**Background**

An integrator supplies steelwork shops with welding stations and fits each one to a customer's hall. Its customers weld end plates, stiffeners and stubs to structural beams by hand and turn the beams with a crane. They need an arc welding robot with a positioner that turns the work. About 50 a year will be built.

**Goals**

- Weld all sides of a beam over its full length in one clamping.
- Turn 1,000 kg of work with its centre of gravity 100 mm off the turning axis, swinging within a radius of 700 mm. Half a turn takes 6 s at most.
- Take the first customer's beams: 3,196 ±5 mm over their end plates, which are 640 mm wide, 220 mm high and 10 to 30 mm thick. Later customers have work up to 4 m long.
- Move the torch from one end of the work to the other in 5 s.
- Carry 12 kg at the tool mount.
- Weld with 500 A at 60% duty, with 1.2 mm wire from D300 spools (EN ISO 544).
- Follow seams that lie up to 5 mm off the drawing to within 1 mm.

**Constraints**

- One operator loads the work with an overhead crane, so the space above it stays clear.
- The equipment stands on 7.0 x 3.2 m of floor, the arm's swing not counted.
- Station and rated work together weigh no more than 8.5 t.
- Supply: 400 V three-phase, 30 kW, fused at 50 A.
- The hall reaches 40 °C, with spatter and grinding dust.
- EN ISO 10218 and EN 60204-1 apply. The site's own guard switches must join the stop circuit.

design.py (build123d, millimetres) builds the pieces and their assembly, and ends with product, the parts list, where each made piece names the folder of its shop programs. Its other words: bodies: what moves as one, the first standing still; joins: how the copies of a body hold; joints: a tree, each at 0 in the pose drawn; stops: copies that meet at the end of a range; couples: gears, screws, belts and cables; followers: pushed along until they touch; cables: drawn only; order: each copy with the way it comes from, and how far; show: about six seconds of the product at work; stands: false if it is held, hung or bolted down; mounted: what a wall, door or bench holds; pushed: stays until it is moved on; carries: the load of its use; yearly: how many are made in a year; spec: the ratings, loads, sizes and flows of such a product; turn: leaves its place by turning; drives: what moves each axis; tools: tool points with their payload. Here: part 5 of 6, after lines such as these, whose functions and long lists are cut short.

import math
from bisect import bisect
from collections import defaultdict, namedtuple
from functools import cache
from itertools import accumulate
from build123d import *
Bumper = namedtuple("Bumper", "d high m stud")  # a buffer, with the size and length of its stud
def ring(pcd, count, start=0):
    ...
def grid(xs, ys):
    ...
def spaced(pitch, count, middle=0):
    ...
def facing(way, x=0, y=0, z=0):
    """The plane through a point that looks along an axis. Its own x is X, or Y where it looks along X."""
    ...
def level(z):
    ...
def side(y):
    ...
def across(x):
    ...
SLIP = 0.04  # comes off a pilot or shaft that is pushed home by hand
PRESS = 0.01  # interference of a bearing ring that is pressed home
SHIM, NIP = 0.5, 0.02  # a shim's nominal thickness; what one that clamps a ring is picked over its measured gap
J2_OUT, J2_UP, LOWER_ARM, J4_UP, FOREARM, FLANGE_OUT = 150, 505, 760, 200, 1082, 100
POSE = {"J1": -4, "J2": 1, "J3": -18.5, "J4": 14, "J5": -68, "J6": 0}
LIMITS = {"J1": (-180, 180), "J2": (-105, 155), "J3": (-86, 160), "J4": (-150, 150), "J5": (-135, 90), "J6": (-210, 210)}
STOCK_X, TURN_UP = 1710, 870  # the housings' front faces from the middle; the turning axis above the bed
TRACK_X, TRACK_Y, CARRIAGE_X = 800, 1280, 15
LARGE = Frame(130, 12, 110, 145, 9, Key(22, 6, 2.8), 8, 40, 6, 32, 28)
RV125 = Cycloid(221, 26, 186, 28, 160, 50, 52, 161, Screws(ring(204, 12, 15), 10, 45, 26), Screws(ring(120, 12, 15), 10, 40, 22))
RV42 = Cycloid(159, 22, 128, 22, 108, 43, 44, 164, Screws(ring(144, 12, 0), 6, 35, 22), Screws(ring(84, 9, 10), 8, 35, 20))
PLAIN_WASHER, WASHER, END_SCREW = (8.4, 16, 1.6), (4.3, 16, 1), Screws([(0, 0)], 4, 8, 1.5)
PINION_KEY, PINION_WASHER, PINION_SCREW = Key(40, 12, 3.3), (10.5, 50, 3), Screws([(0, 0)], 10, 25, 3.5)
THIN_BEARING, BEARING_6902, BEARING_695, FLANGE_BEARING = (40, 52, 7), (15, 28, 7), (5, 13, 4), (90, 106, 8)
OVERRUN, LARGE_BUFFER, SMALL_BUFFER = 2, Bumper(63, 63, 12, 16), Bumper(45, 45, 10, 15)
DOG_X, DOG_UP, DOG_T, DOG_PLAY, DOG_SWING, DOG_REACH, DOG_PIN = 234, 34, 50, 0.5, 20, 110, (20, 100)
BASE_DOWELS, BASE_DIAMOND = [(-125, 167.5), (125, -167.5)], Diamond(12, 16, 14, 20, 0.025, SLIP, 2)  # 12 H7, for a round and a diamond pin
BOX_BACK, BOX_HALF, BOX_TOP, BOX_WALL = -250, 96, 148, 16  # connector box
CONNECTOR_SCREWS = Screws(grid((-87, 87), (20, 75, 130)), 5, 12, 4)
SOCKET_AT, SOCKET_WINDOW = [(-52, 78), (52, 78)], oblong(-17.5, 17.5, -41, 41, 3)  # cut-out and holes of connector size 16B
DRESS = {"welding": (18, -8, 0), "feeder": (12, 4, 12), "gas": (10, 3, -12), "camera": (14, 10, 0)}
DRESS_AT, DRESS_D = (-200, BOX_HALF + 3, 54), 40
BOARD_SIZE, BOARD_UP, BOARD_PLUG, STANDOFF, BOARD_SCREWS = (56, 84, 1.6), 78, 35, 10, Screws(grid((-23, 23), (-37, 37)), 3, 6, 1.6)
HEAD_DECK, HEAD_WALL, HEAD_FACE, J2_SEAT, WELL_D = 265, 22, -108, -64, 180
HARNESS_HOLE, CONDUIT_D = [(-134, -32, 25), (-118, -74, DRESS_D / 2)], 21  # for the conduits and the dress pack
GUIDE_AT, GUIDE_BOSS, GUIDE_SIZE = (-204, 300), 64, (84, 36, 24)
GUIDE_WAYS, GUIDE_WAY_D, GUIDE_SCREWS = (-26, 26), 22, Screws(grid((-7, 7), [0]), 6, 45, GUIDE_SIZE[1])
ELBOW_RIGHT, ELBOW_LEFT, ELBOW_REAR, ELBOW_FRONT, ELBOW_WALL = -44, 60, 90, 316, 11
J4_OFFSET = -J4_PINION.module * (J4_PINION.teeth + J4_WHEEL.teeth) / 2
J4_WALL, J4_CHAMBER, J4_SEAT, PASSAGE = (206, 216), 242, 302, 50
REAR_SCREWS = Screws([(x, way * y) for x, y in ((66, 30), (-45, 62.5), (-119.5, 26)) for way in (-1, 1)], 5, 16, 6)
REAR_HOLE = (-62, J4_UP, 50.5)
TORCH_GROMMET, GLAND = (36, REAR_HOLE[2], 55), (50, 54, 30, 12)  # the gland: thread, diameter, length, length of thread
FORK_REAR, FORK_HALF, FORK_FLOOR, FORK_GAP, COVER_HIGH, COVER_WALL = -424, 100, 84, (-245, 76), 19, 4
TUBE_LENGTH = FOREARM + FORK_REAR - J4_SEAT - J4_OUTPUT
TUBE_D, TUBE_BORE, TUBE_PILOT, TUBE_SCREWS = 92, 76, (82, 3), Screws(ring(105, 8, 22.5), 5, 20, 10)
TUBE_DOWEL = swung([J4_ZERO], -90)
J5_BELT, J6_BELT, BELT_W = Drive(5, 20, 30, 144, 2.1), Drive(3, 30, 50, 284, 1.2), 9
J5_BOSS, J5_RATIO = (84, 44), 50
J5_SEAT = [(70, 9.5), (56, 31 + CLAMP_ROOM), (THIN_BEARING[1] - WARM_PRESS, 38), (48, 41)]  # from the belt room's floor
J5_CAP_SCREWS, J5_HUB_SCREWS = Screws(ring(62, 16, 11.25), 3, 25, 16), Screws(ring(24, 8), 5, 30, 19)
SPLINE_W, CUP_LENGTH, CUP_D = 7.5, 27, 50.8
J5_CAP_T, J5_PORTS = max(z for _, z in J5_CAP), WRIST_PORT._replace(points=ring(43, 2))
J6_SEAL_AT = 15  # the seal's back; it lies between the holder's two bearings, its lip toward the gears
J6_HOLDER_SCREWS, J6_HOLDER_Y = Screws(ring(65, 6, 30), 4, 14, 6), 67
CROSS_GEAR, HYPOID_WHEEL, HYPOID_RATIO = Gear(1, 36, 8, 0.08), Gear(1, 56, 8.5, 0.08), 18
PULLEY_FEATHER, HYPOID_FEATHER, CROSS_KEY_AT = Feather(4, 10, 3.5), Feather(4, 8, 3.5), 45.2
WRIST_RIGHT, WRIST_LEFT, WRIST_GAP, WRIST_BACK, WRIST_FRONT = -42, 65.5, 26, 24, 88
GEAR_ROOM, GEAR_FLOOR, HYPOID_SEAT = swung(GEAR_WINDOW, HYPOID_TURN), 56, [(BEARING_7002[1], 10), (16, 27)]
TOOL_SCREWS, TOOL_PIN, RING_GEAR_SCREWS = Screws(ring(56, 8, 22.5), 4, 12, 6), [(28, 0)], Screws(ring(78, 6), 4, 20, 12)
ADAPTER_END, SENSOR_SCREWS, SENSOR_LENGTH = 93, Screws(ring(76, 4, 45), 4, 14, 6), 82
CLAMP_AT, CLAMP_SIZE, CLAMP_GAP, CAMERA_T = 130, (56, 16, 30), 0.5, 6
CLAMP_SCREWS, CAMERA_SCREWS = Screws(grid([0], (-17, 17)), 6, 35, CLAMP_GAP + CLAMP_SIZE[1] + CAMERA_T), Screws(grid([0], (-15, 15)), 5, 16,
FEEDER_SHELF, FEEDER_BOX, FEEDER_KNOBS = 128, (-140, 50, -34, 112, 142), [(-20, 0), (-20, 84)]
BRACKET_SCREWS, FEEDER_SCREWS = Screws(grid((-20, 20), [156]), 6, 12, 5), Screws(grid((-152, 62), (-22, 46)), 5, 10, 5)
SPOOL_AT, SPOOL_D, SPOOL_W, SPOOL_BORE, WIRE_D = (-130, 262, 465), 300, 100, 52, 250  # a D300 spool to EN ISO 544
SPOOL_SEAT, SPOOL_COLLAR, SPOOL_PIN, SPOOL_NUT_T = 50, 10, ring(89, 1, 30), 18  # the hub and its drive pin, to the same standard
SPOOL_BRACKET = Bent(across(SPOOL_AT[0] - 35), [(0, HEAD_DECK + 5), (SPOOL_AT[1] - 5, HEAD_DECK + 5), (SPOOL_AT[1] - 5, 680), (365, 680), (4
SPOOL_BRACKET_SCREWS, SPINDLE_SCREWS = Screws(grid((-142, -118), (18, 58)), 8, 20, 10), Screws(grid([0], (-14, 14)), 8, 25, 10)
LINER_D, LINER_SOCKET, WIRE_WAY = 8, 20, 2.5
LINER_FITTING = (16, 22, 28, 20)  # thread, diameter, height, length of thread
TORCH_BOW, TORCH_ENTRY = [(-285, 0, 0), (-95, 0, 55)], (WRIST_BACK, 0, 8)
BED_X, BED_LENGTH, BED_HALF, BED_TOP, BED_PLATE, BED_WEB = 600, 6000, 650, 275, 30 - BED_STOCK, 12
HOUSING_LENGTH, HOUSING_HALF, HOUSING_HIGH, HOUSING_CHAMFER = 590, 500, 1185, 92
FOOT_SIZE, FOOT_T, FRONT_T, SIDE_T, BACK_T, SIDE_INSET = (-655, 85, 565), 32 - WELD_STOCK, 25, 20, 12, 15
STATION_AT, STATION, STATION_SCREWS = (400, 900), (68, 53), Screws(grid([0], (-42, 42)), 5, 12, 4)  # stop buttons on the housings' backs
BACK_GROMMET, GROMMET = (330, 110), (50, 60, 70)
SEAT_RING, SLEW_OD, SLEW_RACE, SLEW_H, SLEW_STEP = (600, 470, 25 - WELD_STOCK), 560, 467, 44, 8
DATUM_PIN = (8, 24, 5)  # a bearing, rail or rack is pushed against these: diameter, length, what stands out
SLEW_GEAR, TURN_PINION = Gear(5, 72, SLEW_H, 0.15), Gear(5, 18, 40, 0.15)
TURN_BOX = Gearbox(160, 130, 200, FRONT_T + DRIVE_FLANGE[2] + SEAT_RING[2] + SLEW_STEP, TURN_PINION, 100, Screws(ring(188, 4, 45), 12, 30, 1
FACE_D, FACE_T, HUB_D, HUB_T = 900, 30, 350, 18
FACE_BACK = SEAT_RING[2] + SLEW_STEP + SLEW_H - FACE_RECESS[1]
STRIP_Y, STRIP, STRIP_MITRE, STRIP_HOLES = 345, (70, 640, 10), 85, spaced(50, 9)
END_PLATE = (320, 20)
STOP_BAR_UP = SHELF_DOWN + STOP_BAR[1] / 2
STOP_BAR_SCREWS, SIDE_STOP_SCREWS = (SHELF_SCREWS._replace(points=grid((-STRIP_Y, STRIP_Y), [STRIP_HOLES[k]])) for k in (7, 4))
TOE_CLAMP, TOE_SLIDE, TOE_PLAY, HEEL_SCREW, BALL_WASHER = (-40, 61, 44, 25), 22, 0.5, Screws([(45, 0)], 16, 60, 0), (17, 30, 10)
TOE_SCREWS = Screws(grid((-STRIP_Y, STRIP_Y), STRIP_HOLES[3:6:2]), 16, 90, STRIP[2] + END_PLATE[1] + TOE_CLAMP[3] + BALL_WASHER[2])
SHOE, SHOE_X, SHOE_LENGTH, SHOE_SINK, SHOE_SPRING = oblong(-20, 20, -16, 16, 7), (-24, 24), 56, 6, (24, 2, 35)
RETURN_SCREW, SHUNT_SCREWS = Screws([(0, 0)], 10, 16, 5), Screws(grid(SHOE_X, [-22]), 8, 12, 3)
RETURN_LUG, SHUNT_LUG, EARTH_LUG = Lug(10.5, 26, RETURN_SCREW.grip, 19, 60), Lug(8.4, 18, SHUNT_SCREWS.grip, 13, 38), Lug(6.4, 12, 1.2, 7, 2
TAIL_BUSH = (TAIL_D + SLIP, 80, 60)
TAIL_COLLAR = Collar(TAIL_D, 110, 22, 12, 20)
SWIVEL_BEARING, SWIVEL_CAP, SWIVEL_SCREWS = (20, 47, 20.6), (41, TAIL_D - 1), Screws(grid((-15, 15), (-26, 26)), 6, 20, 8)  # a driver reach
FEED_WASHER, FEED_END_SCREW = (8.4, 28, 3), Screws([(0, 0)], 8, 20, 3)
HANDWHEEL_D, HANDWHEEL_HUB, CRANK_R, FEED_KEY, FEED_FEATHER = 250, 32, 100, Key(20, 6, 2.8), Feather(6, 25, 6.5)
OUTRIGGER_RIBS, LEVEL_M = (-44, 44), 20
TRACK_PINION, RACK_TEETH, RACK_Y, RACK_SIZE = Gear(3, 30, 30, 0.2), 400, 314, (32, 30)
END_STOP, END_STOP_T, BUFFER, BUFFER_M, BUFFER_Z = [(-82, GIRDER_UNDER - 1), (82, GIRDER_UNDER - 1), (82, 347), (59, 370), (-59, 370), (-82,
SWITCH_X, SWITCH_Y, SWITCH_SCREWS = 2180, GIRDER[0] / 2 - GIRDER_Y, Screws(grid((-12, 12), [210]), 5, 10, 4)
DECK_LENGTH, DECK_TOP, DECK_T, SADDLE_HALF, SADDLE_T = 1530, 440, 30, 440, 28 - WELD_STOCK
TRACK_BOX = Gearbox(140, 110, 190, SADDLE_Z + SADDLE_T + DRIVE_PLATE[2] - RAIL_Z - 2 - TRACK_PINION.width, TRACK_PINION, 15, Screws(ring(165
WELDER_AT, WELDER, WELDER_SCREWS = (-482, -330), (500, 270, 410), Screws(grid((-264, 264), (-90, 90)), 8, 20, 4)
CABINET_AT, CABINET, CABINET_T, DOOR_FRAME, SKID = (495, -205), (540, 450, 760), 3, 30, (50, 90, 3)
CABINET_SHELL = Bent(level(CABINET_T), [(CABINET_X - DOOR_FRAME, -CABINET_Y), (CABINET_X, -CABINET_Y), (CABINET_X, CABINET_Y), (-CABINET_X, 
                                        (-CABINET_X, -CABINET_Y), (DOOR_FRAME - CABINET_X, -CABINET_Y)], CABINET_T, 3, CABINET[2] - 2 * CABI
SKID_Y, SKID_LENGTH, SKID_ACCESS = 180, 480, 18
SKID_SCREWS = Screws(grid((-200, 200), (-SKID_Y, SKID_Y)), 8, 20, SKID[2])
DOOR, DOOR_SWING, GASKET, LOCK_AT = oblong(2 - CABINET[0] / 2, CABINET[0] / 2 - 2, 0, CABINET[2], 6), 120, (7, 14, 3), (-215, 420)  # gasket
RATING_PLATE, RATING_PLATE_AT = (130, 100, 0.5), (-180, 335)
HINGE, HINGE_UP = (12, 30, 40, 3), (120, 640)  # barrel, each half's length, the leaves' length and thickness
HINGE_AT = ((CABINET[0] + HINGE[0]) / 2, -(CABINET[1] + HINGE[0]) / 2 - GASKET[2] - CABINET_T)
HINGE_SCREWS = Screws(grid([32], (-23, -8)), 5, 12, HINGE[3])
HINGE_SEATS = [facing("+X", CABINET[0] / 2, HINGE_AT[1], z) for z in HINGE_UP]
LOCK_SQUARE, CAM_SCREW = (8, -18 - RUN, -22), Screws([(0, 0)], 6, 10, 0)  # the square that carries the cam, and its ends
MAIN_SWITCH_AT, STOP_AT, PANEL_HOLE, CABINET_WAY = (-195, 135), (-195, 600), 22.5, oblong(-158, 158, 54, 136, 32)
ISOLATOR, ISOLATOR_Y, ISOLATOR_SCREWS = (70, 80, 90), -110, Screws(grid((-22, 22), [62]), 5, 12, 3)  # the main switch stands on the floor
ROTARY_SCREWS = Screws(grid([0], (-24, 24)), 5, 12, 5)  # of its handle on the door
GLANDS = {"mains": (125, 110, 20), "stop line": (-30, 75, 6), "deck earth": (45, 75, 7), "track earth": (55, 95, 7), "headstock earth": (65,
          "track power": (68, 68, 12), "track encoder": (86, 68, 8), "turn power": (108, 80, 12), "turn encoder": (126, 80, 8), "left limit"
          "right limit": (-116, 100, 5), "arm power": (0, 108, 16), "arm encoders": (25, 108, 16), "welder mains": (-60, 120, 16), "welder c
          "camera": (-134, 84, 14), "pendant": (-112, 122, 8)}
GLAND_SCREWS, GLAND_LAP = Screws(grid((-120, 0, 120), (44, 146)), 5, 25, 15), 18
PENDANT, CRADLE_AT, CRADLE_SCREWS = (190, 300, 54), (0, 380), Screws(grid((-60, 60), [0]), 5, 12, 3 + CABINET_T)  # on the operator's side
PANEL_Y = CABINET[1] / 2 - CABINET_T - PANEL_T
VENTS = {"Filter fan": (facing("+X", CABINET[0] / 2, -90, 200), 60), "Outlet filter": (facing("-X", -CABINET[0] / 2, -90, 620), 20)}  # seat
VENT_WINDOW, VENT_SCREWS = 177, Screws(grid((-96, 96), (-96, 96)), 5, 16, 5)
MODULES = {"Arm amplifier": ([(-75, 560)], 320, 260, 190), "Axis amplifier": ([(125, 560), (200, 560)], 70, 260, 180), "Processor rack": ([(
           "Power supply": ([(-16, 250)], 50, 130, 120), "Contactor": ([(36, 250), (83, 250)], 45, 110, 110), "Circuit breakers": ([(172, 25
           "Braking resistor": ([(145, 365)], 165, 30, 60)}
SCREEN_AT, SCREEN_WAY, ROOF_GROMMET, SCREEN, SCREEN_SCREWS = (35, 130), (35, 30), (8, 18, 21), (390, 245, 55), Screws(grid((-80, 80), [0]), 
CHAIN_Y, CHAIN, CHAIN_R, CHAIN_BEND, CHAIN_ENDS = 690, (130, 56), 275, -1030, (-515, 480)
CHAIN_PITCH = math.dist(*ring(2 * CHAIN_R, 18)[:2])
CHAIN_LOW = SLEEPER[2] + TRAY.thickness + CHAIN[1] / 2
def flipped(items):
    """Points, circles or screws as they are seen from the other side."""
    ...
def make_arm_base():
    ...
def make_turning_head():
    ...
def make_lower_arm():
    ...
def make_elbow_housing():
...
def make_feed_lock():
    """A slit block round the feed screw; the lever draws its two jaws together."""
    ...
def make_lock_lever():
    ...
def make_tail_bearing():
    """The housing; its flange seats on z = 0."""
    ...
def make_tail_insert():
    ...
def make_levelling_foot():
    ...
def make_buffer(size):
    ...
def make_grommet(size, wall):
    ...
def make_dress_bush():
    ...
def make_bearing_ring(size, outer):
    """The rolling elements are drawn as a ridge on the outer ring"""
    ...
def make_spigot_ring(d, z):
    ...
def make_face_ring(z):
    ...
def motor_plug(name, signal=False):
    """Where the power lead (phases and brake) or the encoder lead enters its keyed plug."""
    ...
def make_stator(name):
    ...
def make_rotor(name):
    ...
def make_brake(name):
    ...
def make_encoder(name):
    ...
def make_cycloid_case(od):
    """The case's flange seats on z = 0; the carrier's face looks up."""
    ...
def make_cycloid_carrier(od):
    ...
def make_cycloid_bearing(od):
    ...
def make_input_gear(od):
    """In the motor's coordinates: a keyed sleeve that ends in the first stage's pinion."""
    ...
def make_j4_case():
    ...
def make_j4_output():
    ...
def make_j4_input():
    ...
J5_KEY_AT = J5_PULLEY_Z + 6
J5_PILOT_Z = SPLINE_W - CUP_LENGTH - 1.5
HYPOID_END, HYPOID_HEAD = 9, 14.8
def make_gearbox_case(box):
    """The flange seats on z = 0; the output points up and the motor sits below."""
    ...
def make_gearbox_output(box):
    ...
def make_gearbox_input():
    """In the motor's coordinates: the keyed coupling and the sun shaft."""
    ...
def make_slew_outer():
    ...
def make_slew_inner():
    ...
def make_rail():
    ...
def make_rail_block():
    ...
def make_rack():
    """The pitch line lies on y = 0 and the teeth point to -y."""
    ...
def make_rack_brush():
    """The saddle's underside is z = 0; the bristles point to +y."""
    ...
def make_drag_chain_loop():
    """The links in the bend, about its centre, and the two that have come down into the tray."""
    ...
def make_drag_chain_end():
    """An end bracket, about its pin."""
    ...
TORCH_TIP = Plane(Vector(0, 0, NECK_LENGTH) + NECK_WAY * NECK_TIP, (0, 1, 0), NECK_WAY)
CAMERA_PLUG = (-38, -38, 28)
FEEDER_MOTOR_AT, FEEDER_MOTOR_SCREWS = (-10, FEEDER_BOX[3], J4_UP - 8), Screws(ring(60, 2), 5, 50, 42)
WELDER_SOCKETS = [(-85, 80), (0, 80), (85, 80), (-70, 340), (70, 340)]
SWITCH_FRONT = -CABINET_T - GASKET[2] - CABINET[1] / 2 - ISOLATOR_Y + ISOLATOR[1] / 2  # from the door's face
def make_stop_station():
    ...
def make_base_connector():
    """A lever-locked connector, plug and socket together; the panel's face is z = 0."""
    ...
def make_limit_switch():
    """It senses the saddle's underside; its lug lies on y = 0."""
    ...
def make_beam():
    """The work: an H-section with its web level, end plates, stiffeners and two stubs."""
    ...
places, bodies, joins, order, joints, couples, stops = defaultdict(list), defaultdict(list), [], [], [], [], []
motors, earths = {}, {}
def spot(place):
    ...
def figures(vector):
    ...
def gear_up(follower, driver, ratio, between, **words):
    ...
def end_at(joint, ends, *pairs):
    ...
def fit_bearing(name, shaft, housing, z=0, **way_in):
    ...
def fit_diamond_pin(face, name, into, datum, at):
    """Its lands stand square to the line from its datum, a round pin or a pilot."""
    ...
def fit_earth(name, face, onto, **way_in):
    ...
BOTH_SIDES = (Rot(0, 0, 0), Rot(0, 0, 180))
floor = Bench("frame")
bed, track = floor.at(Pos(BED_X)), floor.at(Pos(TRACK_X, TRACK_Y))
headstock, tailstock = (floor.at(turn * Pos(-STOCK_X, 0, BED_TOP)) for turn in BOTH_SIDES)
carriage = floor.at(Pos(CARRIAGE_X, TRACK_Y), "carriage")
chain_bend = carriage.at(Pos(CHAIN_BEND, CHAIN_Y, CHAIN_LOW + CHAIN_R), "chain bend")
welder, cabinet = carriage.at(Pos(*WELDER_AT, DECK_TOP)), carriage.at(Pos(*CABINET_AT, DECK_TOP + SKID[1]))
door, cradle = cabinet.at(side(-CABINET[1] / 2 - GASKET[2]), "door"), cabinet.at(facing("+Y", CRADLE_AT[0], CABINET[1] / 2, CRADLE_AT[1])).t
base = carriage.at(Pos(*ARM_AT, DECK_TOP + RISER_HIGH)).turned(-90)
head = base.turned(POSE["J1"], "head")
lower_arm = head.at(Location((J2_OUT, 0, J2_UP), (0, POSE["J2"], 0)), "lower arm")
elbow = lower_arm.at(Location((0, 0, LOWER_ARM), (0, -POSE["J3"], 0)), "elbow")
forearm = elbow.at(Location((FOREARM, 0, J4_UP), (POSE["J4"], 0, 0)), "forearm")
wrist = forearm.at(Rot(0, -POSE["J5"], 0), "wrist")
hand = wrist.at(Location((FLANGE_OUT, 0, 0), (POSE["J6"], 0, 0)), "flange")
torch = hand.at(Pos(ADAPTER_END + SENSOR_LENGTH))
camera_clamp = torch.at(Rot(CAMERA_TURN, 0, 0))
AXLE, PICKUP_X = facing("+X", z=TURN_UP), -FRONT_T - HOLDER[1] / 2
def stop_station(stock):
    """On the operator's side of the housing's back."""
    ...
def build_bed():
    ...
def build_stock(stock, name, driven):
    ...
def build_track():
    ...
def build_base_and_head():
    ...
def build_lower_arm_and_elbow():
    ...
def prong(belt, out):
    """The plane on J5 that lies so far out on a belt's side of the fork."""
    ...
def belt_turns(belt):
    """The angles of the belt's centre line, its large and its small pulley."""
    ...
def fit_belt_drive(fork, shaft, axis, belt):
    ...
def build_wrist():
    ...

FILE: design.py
def build_forearm():
    tube = forearm.at(across(FORK_REAR - TUBE_LENGTH))
    pinned = tube.aside()  # the pin is pressed into the tube's flange on the bench, and slips into the reducer
    flange, = pinned.put("Forearm tube")
    fit_diamond_pin(pinned.at(facing("-Z")), "Small diamond pin", flange, (0, 0), *flipped(TUBE_DOWEL))
    tube.bring(pinned, "forearm tube")
    tube.screw(TUBE_SCREWS, sideways=True)
    fork = forearm.aside()
    casting, = fork.put("Forearm fork")
    fit_diamond_pin(fork.at(facing("-X", FORK_REAR)), "Small diamond pin", casting, (0, 0), *flipped(TUBE_DOWEL))
    gearcase, wheel = build_wrist()
    wrist.within(fork).bring(gearcase, "wrist", way="+X", travel=150)

    right, hub = fork.at(prong(J5_BELT, 0)), wrist.within(fork).at(prong(J5_BELT, 0))
    spline, trunnion = FORK_FLOOR - J5_SEAT[0][1], -WRIST_RIGHT - 3
    shaft = right.turned(belt_turns(J5_BELT)[1], "J5 input").hinge(forearm)
    bearing_at = FORK_FLOOR - J5_SEAT[2][1]
    journal = hub.aside()  # both bearings are pressed onto the hub on the bench; a sleeve on the outer ring then presses all into the prong
    stub, = journal.put("J5 hub", level(trunnion))
    joins.append([fit_bearing("Bearing 695", shaft, journal, spline + J5_PILOT_Z)[1], stub, "press"])
    inner, outer = fit_bearing("Thin bearing", journal, right.within(journal), bearing_at, way="-Z")
    joins.extend([[outer, casting, "press"], [inner, stub, "press"]])
    journal.put("J5 inner shim", level(bearing_at - SHIM), way="-Z")
    journal.put("J5 spacer", level(-WRIST_RIGHT), way="-Z")
    hub.bring(journal, "J5 hub")
    right.put("J5 outer shim", level(bearing_at + THIN_BEARING[2]))
    right.put("J5 sleeve", level(bearing_at + THIN_BEARING[2]))
    cup, _ = right.step([hub.lay("J5 flexspline", level(spline)), right.lay("J5 circular spline", level(spline))])
    hub.screw(J5_HUB_SCREWS, level(trunnion))
    cam = shaft.aside()  # its bearing is pressed on at the bench, clear of the flexspline
    generator, = cam.put("J5 wave generator", level(spline))
    inner, outer = fit_bearing("Bearing 6902", cam, right.within(cam), spline + SPLINE_W + 3)
    shaft.bring(cam, "J5 wave generator")
    cap, = right.put("J5 cap", level(spline + SPLINE_W))
    outside = right.at(level(spline + SPLINE_W + J5_CAP_T))
    joins.extend([[inner, generator, "press"], [outer, cap, "glue"], [*outside.put("J5 seal", facing("-Z")), cap, "press"]])
    outside.put("Wrist plug", *[Pos(*at) for at in J5_PORTS.points])
    right.screw(J5_CAP_SCREWS, level(spline))
    shaft.put("Pulley key", level(spline + J5_KEY_AT), path=[(6, 0, 0), (0, 0, 30)])
    gear_up("J5 input", "J5", -J5_RATIO, [generator, cup], unit=True)
    fit_belt_drive(fork, shaft, "J5", J5_BELT)

    left = fork.at(prong(J6_BELT, 0))
    cartridge, end = left.aside(), GEAR_FLOOR + HYPOID_END - CROSS_GEAR.width
    shaft = cartridge.turned(belt_turns(J6_BELT)[1], "cross shaft").hinge(wrist)
    holder, = cartridge.put("J6 holder", level(J6_HOLDER_Y))
    joins.append([*cartridge.put("J6 seal", facing("-Z", z=J6_HOLDER_Y + J6_SEAL_AT), way="-Z"), holder, "press"])
    for name, z, way in (("Bearing 6902", 0, "-Z"), ("Sealed 6902", 22, "+Z")):
        joins.append([fit_bearing(name, shaft, cartridge, J6_HOLDER_Y + z, way=way)[1], holder, "press"])
    gear, = shaft.put("Cross shaft", level(end), way="-Z")
    shaft.put("Pulley key", level(end + CROSS_KEY_AT), way="+X")
    left.put("J5 inner shim", level(J6_HOLDER_Y + THIN_BEARING[2]))
    left.bring(cartridge, "cross shaft")
    left.screw(J6_HOLDER_SCREWS, level(FORK_FLOOR))
    gear_up("cross shaft", "hypoid pinion", -HYPOID_WHEEL.teeth / CROSS_GEAR.teeth, [gear, wheel])
    fit_belt_drive(fork, shaft.within(fork), "J6", J6_BELT)
    forearm.bring(fork, "fork", way="+X")
    forearm.screw(TUBE_SCREWS, facing("-X", FORK_REAR), sideways=True)


def build_welding_equipment():
    flange = hand.at(across(0))
    joins.append([*flange.put("Small dowel", Pos(*TOOL_PIN[0], -5)), "Tool flange-1", "press"])
    flange.put("Torch adapter")
    flange.screw(TOOL_SCREWS, reach=ADAPTER_END)
    stem = torch.at(across(0))
    flange.step([flange.lay("Shock sensor", level(ADAPTER_END)), stem.lay("Torch neck"), stem.lay("Gas nozzle", TORCH_TIP)], path=[(0, 0, 10), (-160, 0, 0), (-100, 0, -100)])
    flange.screw(SENSOR_SCREWS, level(ADAPTER_END))
    eye = camera_clamp.aside()
    eye.put("Camera bracket")
    eye.at(camera_seat()).put("Seam camera", way="+X", travel=120)
    eye.at(camera_seat()).screw(CAMERA_SCREWS, facing("-Z"))
    for name, way in (("Camera clamp", "+Y"), ("Clamp cap", "-Y")):
        camera_clamp.put(name, facing(way, CLAMP_AT), way=way)
    camera_clamp.bring(eye, "camera", path=[(0, -30, 0), (-150, -60, 0), (0, -200, 430)])
    camera_clamp.screw(CLAMP_SCREWS, facing("-Y", CLAMP_AT))

    elbow.put("Feeder bracket", way="-X")
    elbow.screw(flipped(BRACKET_SCREWS), facing("-X", ELBOW_REAR - REAR_SCREWS.grip))
    elbow.put("Wire feeder", travel=200)
    elbow.screw(FEEDER_SCREWS, level(FEEDER_SHELF))
    elbow.put("Feeder knob", *[Pos(x, y, FEEDER_SHELF + FEEDER_BOX[4]) for x, y in FEEDER_KNOBS])
    elbow.put("Feeder motor", facing("+Y", *FEEDER_MOTOR_AT), way="+Y")
    elbow.screw(FEEDER_MOTOR_SCREWS, facing("+Y", *FEEDER_MOTOR_AT))

    reel = head.aside()
    reel.put("Spool bracket")
    reel.put("Liner fitting", Pos(*LINER_EYE))
    reel.at(Pos(*LINER_EYE)).put("Liner nut", facing("-Z", z=-SPOOL_BRACKET.thickness), path=[(0, 0, -20), (80, 0, 0)])
    hub = head.at(facing("+Y", *SPOOL_AT), "spool")
    hub.hinge(head, holds_by=reel.step([hub.lay("Spool hub"), reel.lay("Spool spindle", facing("+Y", *SPOOL_AT))], way="+Y"))
    reel.screw(SPINDLE_SCREWS, facing("-Y", *SPOOL_AT))
    head.bring(reel, "spool carrier", way="+Y", travel=250)
    head.screw(SPOOL_BRACKET_SCREWS, level(HEAD_DECK))
    spindle = hub.at(level(SPOOL_COLLAR))
    spindle.step([spindle.lay("Wire spool"), spindle.lay("Welding wire")], travel=200)
    spindle.put("Spool nut", level(SPOOL_W))
    welder.put("Power source", way="-Y", travel=320)
    welder.screw(WELDER_SCREWS)


def build_cabinet():
    box = cabinet.aside()
    bottom = box.put("Cabinet floor")
    box.weld("Cabinet skid", bottom, Pos(0, -SKID_Y, -SKID[1]), Pos(0, SKID_Y, -SKID[1]), way="-Z")
    shell = box.weld("Cabinet shell", bottom)
    nuts = lambda screws: [facing("-Z", x, y, -CABINET_T) for x, y in screws.points]
    isolator = Pos(MAIN_SWITCH_AT[0], ISOLATOR_Y, CABINET_T)
    for face, screws in ((level(CABINET_T), GLAND_SCREWS), (isolator, ISOLATOR_SCREWS)):
        box.at(face).weld("Weld nut", bottom, *nuts(screws), way="-Z", travel=120)
    panel = box.weld("Mounting panel", shell, side(PANEL_Y), travel=CABINET[2])
    roof = box.weld("Cabinet roof", shell, level(CABINET[2] - CABINET_T))
    box.at(Pos(*SCREEN_AT, CABINET[2])).weld("Weld nut", roof, *nuts(SCREEN_SCREWS), path=[(0, 0, -20), (0, -CABINET[1], 0)])
    box.weld("Door sill", bottom + roof, *[facing("-Y", 0, CABINET_T - CABINET[1] / 2, z) for z in spaced(CABINET_SHELL.width - DOOR_FRAME, 2, CABINET[2] / 2)], way="-Y")
    hinges = [Pos(*HINGE_AT, z) for z in HINGE_UP]
    for seat in HINGE_SEATS:
        box.at(seat).weld("Weld nut", shell, *nuts(HINGE_SCREWS), path=[(0, 0, -60), (-CABINET[1], 0, 0)])
    box.put("Roof grommet", Pos(*SCREEN_WAY, CABINET[2] - CABINET_T))
    cabinet.bring(box, "cabinet")
    cabinet.screw(SKID_SCREWS, level(-SKID[1]), reach=SKID[1] + 25)
    by_door = [(0, 0, 60), (0, -CABINET[1], 0)]
    cabinet.put("Blind grommet", *[Pos(*at) for at in SKID_SCREWS.points], path=by_door)
    cabinet.put("Gland plate", level(CABINET_T), path=by_door)
    cabinet.screw(GLAND_SCREWS, level(CABINET_T), path=by_door)
    wall = cabinet.at(side(PANEL_Y))
    for name, (spots, *_) in MODULES.items():
        wall.put(name, *[Pos(*at) for at in spots], travel=CABINET[1])
        wall.screw(module_screws(name), reach=CABINET[1])
    fit_earth("cabinet", cabinet.at(facing("-Y", 150, PANEL_Y, 50)).turned(90), panel, travel=CABINET[1])
    for name, (seat, _) in VENTS.items():
        cabinet.at(seat).put(name)
        cabinet.screw(VENT_SCREWS, seat, "Button screw")
        cabinet.put("Vent nut", *[spot(seat) * spot(at) for at in nuts(VENT_SCREWS)], path=[seat.z_dir * -100, (0, -CABINET[1], 0)])
    handle = Pos(*MAIN_SWITCH_AT, CABINET_T)
    shaft, grip = door.at(handle, "switch shaft"), door.at(handle, "main switch")
    unit = cabinet.step([cabinet.lay("Main switch", isolator), shaft.lay("Switch shaft")], path=by_door)
    shaft.at(facing("-Z", z=SWITCH_FRONT)).hinge(cabinet, range=[0, 90], holds_by=unit)
    cabinet.screw(ISOLATOR_SCREWS, isolator, path=[(0, 0, 200), by_door[1]])
    leaf = door.aside()
    sheet = leaf.put("Cabinet door")
    cabinet.at(body=door.body).within(leaf).weld("Hinge socket", sheet, *hinges, way="-Y")
    leaf.at(handle).weld("Weld nut", sheet, *nuts(ROTARY_SCREWS), way="-Z")
    fit_earth("door", leaf.at(facing("-Z", 190, 70)).turned(180), sheet)
    joins.append([*leaf.put("Door gasket", way="-Z"), *sheet, "glue"])
    joins.append([*leaf.put("Rating plate", Pos(*RATING_PLATE_AT, CABINET_T)), *sheet, "glue"])
    latch = leaf.at(Pos(*LOCK_AT, CABINET_T), "latch")
    lock = leaf.step([latch.at(body=door.body).lay("Lock case"), latch.lay("Lock knob")])
    leaf.put("Stop button", Pos(*STOP_AT, CABINET_T))
    leaf.put("Panel nut", *[facing("-Z", *at) for at in (STOP_AT, LOCK_AT)], way="-Z")
    latch.put("Lock cam", way="-Z")
    latch.screw(CAM_SCREW, facing("-Z", z=LOCK_SQUARE[2]), "Button screw")
    cabinet.at(hinges[0], door.body).hinge(cabinet, range=[0, DOOR_SWING], after={"latch": 90}, holds_by="hand", lifts_off=True)
    end_at("door", [0, DOOR_SWING], ("Door gasket-1", *shell), ("Hinge socket-1", "Hinge pin-1"))
    latch.hinge(door, range=[0, 90], holds_by=lock)
    cabinet.bring(leaf, "cabinet door", path=[(20, 0, 0), (0, -200, 0)])
    cabinet.put("Hinge pin", *hinges, path=[(0, 0, -HINGE[1]), (50, 0, 0)])
    for seat in HINGE_SEATS:
        cabinet.screw(HINGE_SCREWS, seat, "Button screw")
    grip.at(facing("-Z")).hinge(door, range=[0, 90], holds_by=door.step([door.lay("Handle plate", handle), grip.lay("Main switch handle")]))
    door.screw(ROTARY_SCREWS, handle, "Button screw")
    cradle.put("Pendant cradle")
    cradle.screw(CRADLE_SCREWS, level(-CABINET_T), "Button screw")
    joins.append([*cradle.put("Teach pendant", level(7), way="+Y", travel=200), "Pendant cradle-1", "rests"])
    cabinet.put("Screen", Pos(*SCREEN_AT, CABINET[2]))
    cabinet.screw(SCREEN_SCREWS, Pos(*SCREEN_AT, CABINET[2]))


def load_beam():
    floor.at(body="table").put("Beam", level(BED_TOP + TURN_UP), travel=600)
    for stock, name, body in ((headstock, "head", "table"), (tailstock, "tail", "tail table")):
        face = stock.at(AXLE.offset(FACE_BACK + FACE_T), body)
        face.put("Side stop", *[Pos(x, y, STRIP[2]) * BOTH_SIDES[x < 0] for x, y in SIDE_STOP_SCREWS.points])
        face.screw(SIDE_STOP_SCREWS)
        face.put("Stop bar", Pos(0, STOP_BAR_UP, STRIP[2]), way="+Y")
        face.screw(STOP_BAR_SCREWS)
        for k, (x, y) in enumerate(TOE_SCREWS.points, 1):
            toe = face.at(Pos(x, y, STRIP[2] + END_PLATE[1]) * BOTH_SIDES[x < 0], f"{name} clamp {k}")
            clamp, = toe.put("Toe clamp")
            toe.put(f"Set screw M{HEEL_SCREW.m}x{HEEL_SCREW.length}", Pos(*HEEL_SCREW.points[0], HEEL_SCREW.length - END_PLATE[1] - STRIP[2]))
            toe.at(body=body).put("Spherical washer", level(TOE_CLAMP[3]))
            screw, = face.put(f"Screw M{TOE_SCREWS.m}x{TOE_SCREWS.length}", Pos(x, y, TOE_SCREWS.grip), travel=120)
            joints.append({"name": toe.body, "type": "slide", "on": body, "moves": toe.body, "at": toe.point(0, 0, TOE_CLAMP[3] / 2), "axis": toe.way("+X"),
                           "range": [0, TOE_SLIDE], "holds_by": [screw, clamp]})
            end_at(toe.body, [0, TOE_SLIDE], (clamp, screw), (clamp, screw))


LINKS = (base, head, lower_arm, elbow, forearm, wrist, hand)
build_bed()
build_stock(headstock, "headstock", True)
build_stock(tailstock, "tailstock", False)
load_beam()
build_track()
for name, way, inboard, link in zip(POSE, ("+Z", "+Y", "-Y", "+X", "-Y", "+X"), LINKS, LINKS[1:]):
    link.at(facing(way)).hinge(inboard, name, range=[limit - POSE[name] for limit in LIMITS[name]])
build_base_and_head()
build_lower_arm_and_elbow()
build_forearm()
build_welding_equipment()
build_cabinet()


# ---------------------------------------------------------------- Cables and hoses

cables = []
BLACK, ORANGE, EARTH = "black rubber", "#f0481c plastic", "green plastic"


def via(bench, *points):
    """Points of a cable on that body; a fourth item gives the way in which it runs there."""
    return [(bench.body, Vector(bench.point(*p[:3])), Vector(bench.way(p[3])).normalized() if p[3:] else None) for p in points]


def backward(run):
    return [(body, at, None if way is None else -way) for body, at, way in reversed(run)]


def lead(d, run, finish=BLACK):
    chords = [(b[1] - a[1]).normalized() for a, b in zip(run, run[1:])]
    ways = [(before + after).normalized() if way is None else way for (_, _, way), before, after in zip(run, chords[:1] + chords, chords + chords[-1:])]
    cables.append({"d": d, "finish": finish, "through": [[body, figures(at), figures(way)] for (body, at, _), way in zip(run, ways)]})


def into_motor(axis, signal):
    seat, size, _ = motors[axis]
    return via(seat, (*motor_plug(size, signal), "+Z" if size == "Wrist" else "-X"))


def terminal(name, x, copy=0):
    spots, _, high, deep = MODULES[name]
    return via(cabinet, (spots[copy][0] + x, PANEL_Y - deep + 18, spots[copy][1] - high / 2 - 12, "-Z"))


def isolator_terminal(up):
    return via(cabinet, (MAIN_SWITCH_AT[0] + ISOLATOR[0] / 2, ISOLATOR_Y, MAIN_SWITCH_AT[1] + up, "+X"))


def welder_socket(k):
    return via(welder, (WELDER[0] / 2 + 18, *WELDER_SOCKETS[k], "+X"))

def through_gland(name):
    x, y, _ = GLANDS[name]
    return via(cabinet, (x, y, CABINET_T + GLAND_SCREWS.grip + 4, "-Z"), (x, y, 0, "-Z"))


def under_cabinet(name, z):
    x, y, _ = GLANDS[name]
    return through_gland(name) + via(cabinet, (x - 75, y, z, "-X"), (-270, y, z, "-X"))


def coiled(x, y, d, z, rise, start, quarters):
    turn = ring(d, 4, start)
    return via(carriage, *[(x + turn[k % 4][0], y + turn[k % 4][1], z + rise * k / 4) for k in range(quarters + 1)])


def through_chain(lane):
    y = CHAIN_Y + lane
    return (via(carriage, (220 + lane, 380, DECK_TOP + 12, "+Y"), (CHAIN_ENDS[0] + 110, y, CHAIN_LOW + 2 * CHAIN_R, "-X"))
            + via(chain_bend, (0, lane, CHAIN_R, "-X"), (-CHAIN_R, lane, 0, "-Z"), (0, lane, -CHAIN_R, "+X"))
            + via(carriage.at(body="frame"), (CHAIN_ENDS[1] + 150, y, CHAIN_LOW, "+X")))


def lay_chain_runs():
    """The chain's two straight runs trade links through the bend, so their side bands are drawn as strands"""
    wide, high = CHAIN
    for y, z in grid(spaced(wide - 4, 2), spaced(high / 4, 4)):
        for end, x, way in ((carriage, CHAIN_ENDS[0], 1), (carriage.at(body="frame"), CHAIN_ENDS[1], -1)):
            rim = math.sqrt(high ** 2 / 4 - z ** 2)
            lead(high / 4, via(chain_bend, (rim + (1 - way) * CHAIN_PITCH, y, way * CHAIN_R + z)) + via(end, (x - rim, CHAIN_Y + y, CHAIN_LOW + (1 + way) * CHAIN_R + z)), "black plastic")


def to_floor(lane):
    """Across the deck, through the chain, and back under the track."""
    return via(carriage, (170 + lane, 40, DECK_TOP + 25, "+Y")) + through_chain(lane) + via(floor, (950 + lane, 1780, 10, "-Y"))


def to_earth(name):
    return via(earths[name], (*lug_end(EARTH_LUG), "-X"))


def to_shop(lane, d):
    return through_chain(lane) + via(floor, (1100, TRACK_Y + CHAIN_Y + 1.4 * lane, d / 2, "+X"))


def to_headstock(lane, up, aside=0):
    y, z = BACK_GROMMET[0] + aside, BACK_GROMMET[1]
    return to_floor(lane) + via(floor, (300, 1300 - lane, 10, "-X"), (-2100, 1300 - lane, 10, "-X"), (-2560 + lane, 700, 10, "-Y")) + via(
        headstock, (-HOUSING_LENGTH - 60, y, z + up, "+X"), (-HOUSING_LENGTH + 40, y, z + up, "+X"))


def folded(r, layer=0):
    """Folded back on itself round the pedestal: the bend rolls half as far as J1 turns. layer: how far outside the conduits it lies."""
    about = lambda angle, up: (*ring(2 * r, 1, angle)[0], up)
    return (via(base, *(about(a, 50 - layer) for a in range(225, 341, 38)), (*about(365 + math.degrees(layer / r), 120), "+Z"), about(339, 186 + layer))
            + via(head, *(about(a, 186 + layer) for a in (305, 270))))


def through_head(x, y):
    return via(head, (x, y, HEAD_DECK - 25, "+Z"), (x, y, HEAD_DECK + 10, "+Z"))


def up_the_arm(name):
    """A lead of the dress pack. It rolls with the harness in the base and crosses J2 and J3 on their axes, so that no axis takes up its length."""
    _, u, v = DRESS[name]
    r, layer, y = {"welding": (147, 21, -200), "feeder": (131, 21, -216), "gas": (118, -17, -228), "camera": (120, 21, -241)}[name]
    bush, (x0, y0, _) = base.at(facing("+Y", *DRESS_AT)), HARNESS_HOLE[1]
    return (via(carriage, (-450 - y, 60, 500), (-480 - y, 200, 760)) + via(bush, (u, v, 20, "-Z"), (u, v, -BOX_WALL - 6, "-Z")) + via(base, (-r - 14, -10, 42))
            + folded(r, layer) + via(head, (*ring(2 * r, 1, 240)[0], 186 + layer)) + through_head(x0 + u, y0 + v) + via(head, (-20 + y, y + 30, 470))
            + via(lower_arm, (0, y, 0), (-130, y - 10, 330), (0, y + 60, LOWER_ARM)) + via(elbow, (-150, y + 40, 130)))


def wire_cabinet():
    breaker, rack = (lambda x: terminal("Circuit breakers", x)), (lambda x: terminal("Processor rack", x))
    lead(20, isolator_terminal(-20) + via(cabinet, (20, -20, 125)) + through_gland("mains")
         + via(cabinet, (230, 110, -70, "+X"), (375, 130, 50), (320, 230, 150), (200, 380, -40)) + to_shop(45, 20), ORANGE)
    lead(14, isolator_terminal(20) + via(cabinet, (60, -60, 80), (195, 70, 80)) + backward(breaker(50)))
    lead(10, breaker(10) + via(cabinet, (140, 140, 130)) + backward(terminal("Contactor", 14, 1)))
    lead(10, terminal("Contactor", -9, 1) + via(cabinet, (92, 135, 135, "-Z"), (60, 145, 103, "-X"), (28, 135, 135, "+Z")) + backward(terminal("Contactor", 15)))
    lead(6, breaker(-10) + via(cabinet, (90, 175, 105)) + backward(terminal("Power supply", 16)))
    for x, name, copy, u in ((-11, "Arm amplifier", 0, 140), (-7, "Axis amplifier", 0, 22), (8, "Axis amplifier", 1, 22)):
        lead(8, terminal("Contactor", x) + via(cabinet, (40 + 2 * x, 75, 140), (44 + 2 * x, 24, 200, "+Z")) + backward(terminal(name, u, copy)))
    lead(7, terminal("Braking resistor", -60) + via(cabinet, (85, 152, 316, "-Y"), (60, 80, 335)) + backward(terminal("Arm amplifier", 118)))
    lead(5, terminal("Power supply", -18) + via(cabinet, (-44, 105, 100)) + backward(rack(82)))
    lead(4, terminal("Power supply", -10) + via(cabinet, (0, 60, 120), (120, -5, 150)) + via(cabinet.at(VENTS["Filter fan"][0]), (75, -75, -VENTS["Filter fan"][1], "+Z")))
    for k in (0, 1):  # each contactor's coil and mirror contact
        lead(5, rack(75 - 8 * k) + via(cabinet, (-35, 140, 70 - 8 * k), (15 + 45 * k, 165, 95)) + backward(terminal("Contactor", -16, k)))
    lead(6, rack(-10) + under_cabinet("stop line", -30) + to_floor(-34))
    for stock, end in ((headstock, -1), (tailstock, 1)):  # the stop line takes in both stations, and goes on to the site's guard switches
        lead(6, to_floor(-34)[-1:] + via(floor, (920 + 300 * end, 1400, 6, (end, 0, 0)), (2000 * end, 1400, 6, (end, 0, 0)), (2330 * end, 850, 6, "-Y"), (2330 * end, 700, 200, "+Z"))
             + via(stop_station(stock), (0, 500, 26, "-Y"), (0, STATION[0] / 2, 26, "-Y")))
    lead(8, rack(-24) + under_cabinet("pendant", -24) + via(cabinet, (-330, 200, 60), (-240, 270, 560, "+Z"))
         + via(cradle, (130, PENDANT[1] / 2 + 90, 34, "-X"), (50, PENDANT[1] / 2, 34, "-Y")))
    lead(7, breaker(-20) + to_earth("cabinet"), EARTH)
    lead(5, breaker(-29) + via(cabinet, (150, 20, 50), (170, -110, 20), (90, -120, 20), (70, -180, 60)) + to_earth("door"), EARTH)
    lead(7, breaker(-38) + under_cabinet("deck earth", -30) + via(carriage, (60, 20, DECK_TOP + 8)) + to_earth("deck"), EARTH)
    lead(7, breaker(-47) + under_cabinet("track earth", -30) + to_floor(-42) + via(track, (150, 250, 20, (1, -1, 0)), (190, 100, 120)) + to_earth("track"), EARTH)
    lead(7, breaker(-56) + under_cabinet("headstock earth", -30) + to_headstock(-50, 4, -15) + to_earth("headstock"), EARTH)
    for x, name, copy, u in ((-40, "Arm amplifier", 0, -100), (-48, "Axis amplifier", 0, 10), (-56, "Axis amplifier", 1, 10)):
        lead(5, rack(x) + via(cabinet, (x - 140, 40, 108), (x - 140, 10, 150, "+Z"), (x - 100, x / 2, 330)) + backward(terminal(name, u, copy)))
    lead(5, rack(-80) + via(cabinet, (-220, 30, 100), (-220, -30, 200, "+Z"), (0, -120, 420), (200, -150, 560, "-Z"), (190, -180, 400))
         + via(door, (170, 540, -12, "+Y"), (60, STOP_AT[1], -12, "-X"), (STOP_AT[0] + 50, STOP_AT[1], -75, "-X"), (*STOP_AT, CABINET_T - 45, "+Z")))  # with a loop at the hinge
    lead(6, rack(-68) + via(cabinet, (-208, 30, 100), (-200, -40, 200, "+Z"), (0, -30, 660), (*SCREEN_WAY, CABINET[2] - 25, "+Z"), (*SCREEN_WAY, CABINET[2] + 50, "+Z"),
                            (SCREEN_AT[0] + 50, SCREEN_AT[1] - 22, CABINET[2] + 125, "+Y")))

    for signal, kind, d, lane, up in ((False, "power", 12, -2, 14), (True, "encoder", 8, -13, 3)):
        lead(d, terminal("Axis amplifier", -24 + 13 * signal) + under_cabinet(f"track {kind}", -62 - 16 * signal) + via(carriage, (215 - 20 * signal, 40, 560)) + into_motor("track", signal), ORANGE)
        lead(d, terminal("Axis amplifier", -24 + 13 * signal, 1) + under_cabinet(f"turn {kind}", -62 - 16 * signal) + to_headstock(lane, up)
             + via(headstock, (-400 - 50 * signal, 310, 400, "+Z"), (-390 - 50 * signal, 230, 820)) + into_motor("turn", signal), ORANGE)
    for name, end, lane in (("left limit", -1, -21), ("right limit", 1, -27)):
        lead(5, rack(53 + lane) + under_cabinet(name, lane - 21) + to_floor(lane)
             + via(track, (end * 500, -200, 5, (end, -0.5, 0)), (end * (SWITCH_X - 200), SWITCH_Y + 42, 5, (end, 0, 0)), (end * SWITCH_X, SWITCH_Y + 42, 225, "+Z")))
    for k, (y, z) in enumerate(SOCKET_AT):
        lead(16, terminal("Arm amplifier", 70 + 25 * k) + under_cabinet(("arm power", "arm encoders")[k], -60 - 20 * k) + via(carriage, (-80, -20 + 25 * k, 465), (-240 + 25 * k, 380, 500))
             + via(base, (-470, y + 60, -110), (BOX_BACK - CONNECTOR_SCREWS.grip - 86, y, z, "+X")), ORANGE)

    lead(16, welder_socket(3) + via(carriage, (-60, -410, 660)) + coiled(10, -340, 270, 520, -20, -60, 5)[:-1] + via(carriage, (120, -420, 490), (185, -200, 500))
         + backward(breaker(30) + via(cabinet, (120, 185, 80), (0, 175, 85)) + under_cabinet("welder mains", -42)), ORANGE)
    lead(8, welder_socket(1) + via(carriage, (-80, -300, 600), (10, -260, 650), (110, -200, 560)) + backward(rack(48) + under_cabinet("welder control", -40)), ORANGE)


def wire_arm():
    """Each conduit (16.5 bore) holds the leads of J3 to J6, which fill 57% of it at most; those of J1 and J2 run beside it."""
    for k, (y, z) in enumerate(SOCKET_AT):
        signal, r, out = bool(k), 150 - (CONDUIT_D + 1) * k, spaced(CONDUIT_D + 1, 2)[k]
        x, v, _ = HARNESS_HOLE[0]

        def from_socket(up, r, layer=0):
            return (via(base, (BOX_BACK + 15, y, z + up, "+X"), (*ring(2 * r, 1, 204 - 22 * k)[0], 64 - layer)) + folded(r, layer)
                    + via(head, (*ring(2 * r, 1, 230)[0], 186 + layer)))
        guide = via(lower_arm, *[(GUIDE_WAYS[k], GUIDE_AT[0] - GUIDE_SIZE[1] / 2, GUIDE_AT[1] + up, "+Z") for up in (-30, 120)])
        behind = via(elbow, (-130 + 2 * out, -150, 0))
        cover = via(elbow, (ELBOW_REAR - REAR_SCREWS.grip - GLAND[2] + 15, REAR_HOLE[0], J4_UP - out, "+X"))
        base_run = from_socket(-10, r) + through_head(x + out, v)
        lead(CONDUIT_D, base_run + via(head, (-215 + 2 * out, -110, 400), (-190 + 2 * out, -260, 470)) + via(lower_arm, (-50 + 2 * out, -270, 30)) + guide
             + via(lower_arm, (-150 + 2 * out, -270, 590)) + behind + via(elbow, (-20, REAR_HOLE[0], J4_UP - out, "+X")) + cover)
        for axis, way, onward in (("J1", 1, [(-135 + out, 20, 350 + 50 * k), (-125 + out, 100, 315 + 60 * k)]), ("J2", -1, [(-110 + out, 20 + 30 * k, 450)])):
            lead(9 - 2 * k, from_socket(17 + 5 * way, 149 - 17 * k + (5 - k) * way, -17) + through_head(x + out / 2, v + 17 * way) + via(head, *onward) + into_motor(axis, signal))
        lead(9 - 2 * k, behind + via(elbow, (-165, -70, 70), (-190, 40 + 50 * k, 30)) + into_motor("J3", signal))
        lead(5, cover + via(elbow, (ELBOW_REAR - 10, J4_OFFSET + 1, J4_UP - 1.1 * out, "+X")) + into_motor("J4", not signal))
        for axis, way in (("J5", 1), ("J6", -1)):
            a, b = ring(39, 1, 90 - way * (9 + 18 * k))[0]
            x = motor_seat(J5_BELT if way > 0 else J6_BELT).origin.X
            lead(5, cover + via(elbow, (ELBOW_REAR + 6, -45.5, J4_UP + a, (1, 0.35, 0)), (J4_WALL[0] - 10, -b, J4_UP + a, "+X"), (ELBOW_FRONT + 14, -b, J4_UP + a, "+X"))
                 + via(forearm, (FORK_REAR - 10, a, b, "+X"), (x - 42, a, b, "+X"), (x - 24, way * 32, 32 + 6 * k), (x - 12, way * 62, 42 + 12 * k)) + into_motor(axis, signal == (way > 0)))
    lead(3, via(base, (BOX_BACK + STANDOFF + 8, 0, BOARD_UP + BOARD_PLUG, "+X"), (BOX_BACK + 42, 26, BOARD_UP + BOARD_PLUG), (BOX_BACK + 15, SOCKET_AT[1][0], SOCKET_AT[1][1] + 33, "-X")))


def wire_torch():
    rear, bar = FEEDER_BOX[0], headstock.at(Pos(PICKUP_X, 0, TURN_UP + BAR_TOP))
    lead(18, welder_socket(2) + via(carriage, (-130, -160, 500)) + up_the_arm("welding") + via(elbow, (-290, 10, 130), (rear, 50, 170, "+X")))
    lead(12, welder_socket(4) + via(carriage, (-120, -170, 700)) + up_the_arm("feeder") + via(elbow, (-320, 40, 160), (rear, 85, 220, "+X")))  # feeder control
    x, y, z = FEEDER_MOTOR_AT
    lead(6, via(elbow, (rear, 85, 220, "-X"), (rear - 40, y + 20, 205, "+Y"), (rear, y + 150, 150), (x - 40, y + 185, 60), (x - 5, y + 80, 70), (x, y + 24, z - 42, "+Z")))
    lead(10, backward(via(carriage, (195, 60, 490), (0, -90, 520)) + up_the_arm("gas") + via(elbow, (-270, 30, 125), (rear, 85, 160, "+X"))) + to_shop(29, 10))  # hose to the gas valve
    lead(18, welder_socket(0) + coiled(-45, -340, 290, 492, -18, -80, 9) + to_headstock(14, -12) + via(headstock, (-250, 330, 400, "+Z"), (-170, 300, 960), (-90, 190, 1005))
         + via(bar.turned(90), (*lug_end(RETURN_LUG), "-X")), ORANGE)
    for x, y in SHUNT_SCREWS.points:  # the shoes' braids
        lead(9, via(bar, (x, 0, SHOE_UP + SHOE_LENGTH - BAR_TOP, "+Z"), (x, 0, 20, "+Z"), (x, -50, 66, "-Y"), (x, -92, 36, "-Z"))
             + via(bar.at(Pos(x, y)).turned(-90), (*lug_end(SHUNT_LUG), "-X")), "copper")
    lead(26, via(elbow, (FEEDER_BOX[1] + 14, 0, J4_UP, "+X")) + via(forearm, *[(*at, "+X") for at in TORCH_BOW]) + via(wrist, (*TORCH_ENTRY, "+X"))
         + via(hand, (ADAPTER_END + 20, 0, 0, "+X")))
    eye, (_, _, high, thread) = head.at(Pos(*LINER_EYE)), LINER_FITTING
    abutment = via(eye, (0, 0, high - LINER_SOCKET, "+Z"))
    lead(LINER_D, abutment + via(eye, (0, 0, high + 5, "+Z")) + via(head, (-270, 350, 855), (-595, 90, 950), (-720, -70, 1125))
         + via(elbow, (-520, -60, 120), (rear - LINER_SOCKET - 5, 0, J4_UP, "+X"), (rear, 0, J4_UP, "+X")), "#c0281e plastic")  # wire liner
    lead(1.2, via(head, (LINER_EYE[0] + 100, LINER_EYE[1], SPOOL_AT[2] + 76)) + via(eye, (0, 0, -thread, "+Z")) + abutment, "copper")  # the welding wire
    lead(14, via(camera_clamp.at(camera_seat()), (*CAMERA_PLUG, "-X")) + via(torch, (110, -125, -90), (125, -50, 62), (70, 50, 75), (-70, 100, 85))
         + via(forearm, (85, 125, 25), (-135, 70, 130), (-435, 75, 135)) + via(elbow, (180, 45, 320), (-60, 42, 295), (-300, 70, 270)) + backward(
             terminal("Processor rack", 14) + under_cabinet("camera", -44) + via(carriage, (0, -110, 480)) + up_the_arm("camera")))


wire_cabinet()
wire_arm()
wire_torch()
lay_chain_runs()
# Grease tubes to the slewing bearing and to the front tail bearing
lead(4, via(headstock.at(AXLE), (*GREASE_OUTLET.points[0], 14, "+Z"), (400, 0, 40, "-X"), (SLEW_OD / 2, 0, 40, "-X")), "black plastic")
lead(4, via(tailstock.at(AXLE).at(grease_face(False)), (*GREASE_OUTLET.points[0], 14, "+Z"), (400, 0, 40, "-X"), (86, 0, 40, "-X")), "black plastic")


def copies(name, piece):
    return [place * piece for place in places[name]]


if __name__ == "__main__":
    assembly = Compound(children=[
        *copies("Bed pad", make_bed_pad()),  # Bed pad
        *copies("Bed side", make_bed_side()),  # Bed side
        *copies("Bulkhead", make_bulkhead()),  # Bulkhead
        *copies("Bed rib", make_bed_rib()),  # Bed rib
        *copies("Slot channel", make_slot_channel()),  # Slot channel
        *copies("Bed strip", make_bed_strip()),  # Bed strip
        *copies("Bed edge", make_bed_edge()),  # Bed edge
        *copies("Housing foot", make_housing_foot()),  # Housing foot
        *copies("Housing front", make_housing_front()),  # Housing front
        *copies("Earth stud", make_earth_stud()),  # Earth stud
        *copies("Earth lug", make_lug(EARTH_LUG)),  # Earth lug
        *copies("Earth nut", make_earth_nut()),  # Earth nut
        *copies("Housing side", make_housing_side()),  # Housing side
        *copies("Seat ring", make_seat_ring()),  # Seat ring
        *copies("Housing back", make_housing_back()),  # Housing back
        *copies("Gusset", make_gusset()),  # Gusset
        *copies("Toe rib", make_toe_rib()),  # Toe rib
        *copies("Tenon", make_tenon()),  # Tenon
        *copies("T-slot nut", make_t_nut()),  # T-slot nut
        *copies("Grease nipple", make_grease_nipple()),  # Grease nipple
        *copies("Grease fitting", make_grease_fitting()),  # Grease fitting
        *copies("Grommet", make_grommet(GROMMET, BACK_T)),  # Grommet
        *copies("Datum pin", make_dowel(*DATUM_PIN[:2])),  # Datum pin
        *copies("Slewing inner ring", make_slew_inner()),  # Slewing inner ring
        *copies("Slewing outer ring", make_slew_outer()),  # Slewing outer ring
        *copies("Faceplate", make_faceplate()),  # Faceplate
        *copies("Faceplate hub", make_faceplate_hub()),  # Faceplate hub
        *copies("Clamping strip", make_clamping_strip()),  # Clamping strip
        *copies("Return stub", make_return_stub()),  # Return stub
        *copies("Shelf back", make_shelf_back()),  # Shelf back
        *copies("Shelf", make_shelf()),  # Shelf
        *copies("Shelf rib", make_shelf_rib()),  # Shelf rib
        *copies("Drive flange", make_drive_flange()),  # Drive flange
        *copies("Turn gearbox case", make_gearbox_case(TURN_BOX)),  # Turn gearbox case
        *copies("Turn gearbox output", make_gearbox_output(TURN_BOX)),  # Turn gearbox output
        *copies("Turn gearbox input", make_gearbox_input()),  # Turn gearbox input
        *copies("Turn pinion", make_keyed_gear(TURN_PINION, PINION_KEY)),  # Turn pinion
        *copies("Pinion washer", make_washer(*PINION_WASHER)),  # Pinion washer
        *copies("External motor stator", make_stator("External")),  # External motor stator
        *copies("External motor rotor", make_rotor("External")),  # External motor rotor
        *copies("External motor brake", make_brake("External")),  # External motor brake
        *copies("External motor encoder", make_encoder("External")),  # External motor encoder
        *copies("Pickup shoe", make_pickup_shoe()),  # Pickup shoe
        *copies("Return lug", make_lug(RETURN_LUG)),  # Return lug
        *copies("Pickup spring", make_pickup_spring()),  # Pickup spring
        *copies("Pickup holder", make_pickup_holder()),  # Pickup holder
        *copies("Return bar", make_return_bar()),  # Return bar
        *copies("Shunt lug", make_lug(SHUNT_LUG)),  # Shunt lug
        *copies("Plain washer", make_washer(*PLAIN_WASHER)),  # Plain washer
        *copies("Service cover", make_service_cover()),  # Service cover
        *copies("Bow handle", make_bow_handle()),  # Bow handle
        *copies("Stop station", make_stop_station()),  # Stop station
        *copies("Tail front", make_tail_front()),  # Tail front
        *copies("Tail bearing", make_tail_bearing()),  # Tail bearing
        *copies("Tail bearing insert", make_tail_insert()),  # Tail bearing insert
        *copies("Tail bush", make_washer(TAIL_BUSH[0], TAIL_BUSH[1] + SLIP, TAIL_BUSH[2])),  # Tail bush
        *copies("Tail spindle", make_tail_spindle()),  # Tail spindle
        *copies("Tail flange", make_tail_flange()),  # Tail flange
        *copies("Spindle collar", make_collar(TAIL_COLLAR)),  # Spindle collar
        *copies("Tail pillar", make_tail_pillar()),  # Tail pillar
        *copies("Tail plate", make_tail_plate()),  # Tail plate
        *copies("Feed screw", make_feed_screw()),  # Feed screw
        *copies("Feed nut", make_feed_nut()),  # Feed nut
        *copies("Swivel cap", make_swivel_cap()),  # Swivel cap
        *copies("Swivel bearing inner ring", make_bearing_ring(SWIVEL_BEARING, False)),  # Swivel bearing inner ring
        *copies("Swivel bearing outer ring", make_bearing_ring(SWIVEL_BEARING, True)),  # Swivel bearing outer ring
        *copies("Feed washer", make_washer(*FEED_WASHER)),  # Feed washer
        *copies("Feed yoke", make_feed_yoke()),  # Feed yoke
        *copies("Tail cover", make_tail_cover()),  # Tail cover
        *copies("Feed lock", make_feed_lock()),  # Feed lock
        *copies("Lock lever", make_lock_lever()),  # Lock lever
        *copies("Handwheel key", make_key(FEED_FEATHER)),  # Handwheel key
        *copies("Handwheel", make_handwheel()),  # Handwheel
        *copies("Beam", make_beam()),  # Beam
        *copies("Side stop", make_side_stop()),  # Side stop
        *copies("Stop bar", make_stop_bar()),  # Stop bar
        *copies("Toe clamp", make_toe_clamp()),  # Toe clamp
        *copies("Spherical washer", make_washer(*BALL_WASHER)),  # Spherical washer
        *copies("Track girder", make_track_girder()),  # Track girder
        *copies("Track tie", make_track_tie()),  # Track tie
        *copies("Left rail seat", make_rail_seat(0)),  # Left rail seat
        *copies("Rail seat", make_rail_seat(1)),  # Rail seat
        *copies("Right rail seat", make_rail_seat(2)),  # Right rail seat
        *copies("Outrigger", make_outrigger()),  # Outrigger
        *copies("Outrigger rib", make_outrigger_rib()),  # Outrigger rib
        *copies("End stop", make_end_stop()),  # End stop
        *copies("Lock nut", make_nut(LEVEL_M, 34.6, 18)),  # Lock nut
        *copies("Levelling foot", make_levelling_foot()),  # Levelling foot
        *copies("Rail block", make_rail_block()),  # Rail block
        *copies("Rail", make_rail()),  # Rail
        *copies("Rack", make_rack()),  # Rack
        *copies("Buffer", make_buffer(Bumper(*BUFFER, BUFFER_M, END_STOP_T))),  # Buffer
        *copies("Limit switch", make_limit_switch()),  # Limit switch
        *copies("Saddle", make_saddle()),  # Saddle
        *copies("Deck bearer", make_deck_bearer()),  # Deck bearer
        *copies("Striker", make_striker()),  # Striker
        *copies("Rack brush", make_rack_brush()),  # Rack brush
        *copies("Drive plate", make_drive_plate()),  # Drive plate
        *copies("Track gearbox case", make_gearbox_case(TRACK_BOX)),  # Track gearbox case
        *copies("Track gearbox output", make_gearbox_output(TRACK_BOX)),  # Track gearbox output
        *copies("Track gearbox input", make_gearbox_input()),  # Track gearbox input
        *copies("Track pinion", make_keyed_gear(TRACK_PINION, PINION_KEY)),  # Track pinion
        *copies("Track cover", make_track_cover()),  # Track cover
        *copies("Deck", make_deck()),  # Deck
        *copies("Tray sleeper", make_tray_sleeper()),  # Tray sleeper
        *copies("Chain tray", make_chain_tray()),  # Chain tray
        *copies("Chain bracket", make_chain_bracket()),  # Chain bracket
        *copies("Drag chain end", make_drag_chain_end()),  # Drag chain end
        *copies("Drag chain loop", make_drag_chain_loop()),  # Drag chain loop
        *copies("Riser foot", make_riser_foot()),  # Riser foot
        *copies("Riser tube", make_riser_tube()),  # Riser tube
        *copies("Riser top", make_riser_top()),  # Riser top
        *copies("Base dowel", make_dowel(12, 36)),  # Base dowel
        *copies("Base diamond pin", make_diamond_pin(BASE_DIAMOND)),  # Base diamond pin
        *copies("Turning head", make_turning_head()),  # Turning head
        *copies("Grease plug", make_grease_plug()),  # Grease plug
        *copies("J1 motor stator", make_stator("J1")),  # J1 motor stator
        *copies("J1 motor rotor", make_rotor("J1")),  # J1 motor rotor
        *copies("J1 motor brake", make_brake("J1")),  # J1 motor brake
        *copies("J1 motor encoder", make_encoder("J1")),  # J1 motor encoder
        *copies("J1 motor O-ring", make_spigot_ring(LARGE.pilot, LARGE.flange / 4)),  # J1 motor O-ring
        *copies("Large reducer input gear", make_input_gear(RV125.od)),  # Large reducer input gear
        *copies("Large reducer carrier", make_cycloid_carrier(RV125.od)),  # Large reducer carrier
        *copies("Large reducer case", make_cycloid_case(RV125.od)),  # Large reducer case
        *copies("Large reducer case O-ring", make_spigot_ring(RV125.spigot, -RV125.depth / 4)),  # Large reducer case O-ring
        *copies("Large reducer face O-ring", make_face_ring(RV125.face)),  # Large reducer face O-ring
        *copies("Large reducer main bearing", make_cycloid_bearing(RV125.od)),  # Large reducer main bearing
        *copies("Arm base", make_arm_base()),  # Arm base
        *copies("Dress bush", make_dress_bush()),  # Dress bush
        *copies("Stop dog", make_stop_dog()),  # Stop dog
        *copies("Dog pin", make_dowel(DOG_PIN[0] + PRESS, DOG_PIN[1])),  # Dog pin
        *copies("Large buffer", make_buffer(LARGE_BUFFER)),  # Large buffer
        *copies("Small buffer", make_buffer(SMALL_BUFFER)),  # Small buffer
        *copies("Connector plate", make_connector_plate()),  # Connector plate
        *copies("Standoff", make_standoff()),  # Standoff
        *copies("Battery board", make_battery_board()),  # Battery board
        *copies("Base connector", make_base_connector()),  # Base connector
        *copies("J2 motor stator", make_stator("J2")),  # J2 motor stator
        *copies("J2 motor rotor", make_rotor("J2")),  # J2 motor rotor
        *copies("J2 motor brake", make_brake("J2")),  # J2 motor brake
        *copies("J2 motor encoder", make_encoder("J2")),  # J2 motor encoder
        *copies("J2 motor O-ring", make_spigot_ring(LARGE.pilot, LARGE.flange / 4)),  # J2 motor O-ring
        *copies("Lower arm", make_lower_arm()),  # Lower arm
        *copies("Harness guide", make_harness_guide()),  # Harness guide
        *copies("Elbow housing", make_elbow_housing()),  # Elbow housing
        *copies("J3 motor stator", make_stator("J3")),  # J3 motor stator
        *copies("J3 motor rotor", make_rotor("J3")),  # J3 motor rotor
        *copies("J3 motor brake", make_brake("J3")),  # J3 motor brake
        *copies("J3 motor encoder", make_encoder("J3")),  # J3 motor encoder
        *copies("J3 motor O-ring", make_spigot_ring(LARGE.pilot, LARGE.flange / 4)),  # J3 motor O-ring
        *copies("Small reducer input gear", make_input_gear(RV42.od)),  # Small reducer input gear
        *copies("Small reducer carrier", make_cycloid_carrier(RV42.od)),  # Small reducer carrier
        *copies("Small reducer case", make_cycloid_case(RV42.od)),  # Small reducer case
        *copies("Small reducer case O-ring", make_spigot_ring(RV42.spigot, -RV42.depth / 4)),  # Small reducer case O-ring
        *copies("Small reducer face O-ring", make_face_ring(RV42.face)),  # Small reducer face O-ring
        *copies("Small reducer main bearing", make_cycloid_bearing(RV42.od)),  # Small reducer main bearing
        *copies("J4 wave generator", make_j4_input()),  # J4 wave generator
        *copies("J4 reducer output", make_j4_output()),  # J4 reducer output
        *copies("J4 reducer case", make_j4_case()),  # J4 reducer case
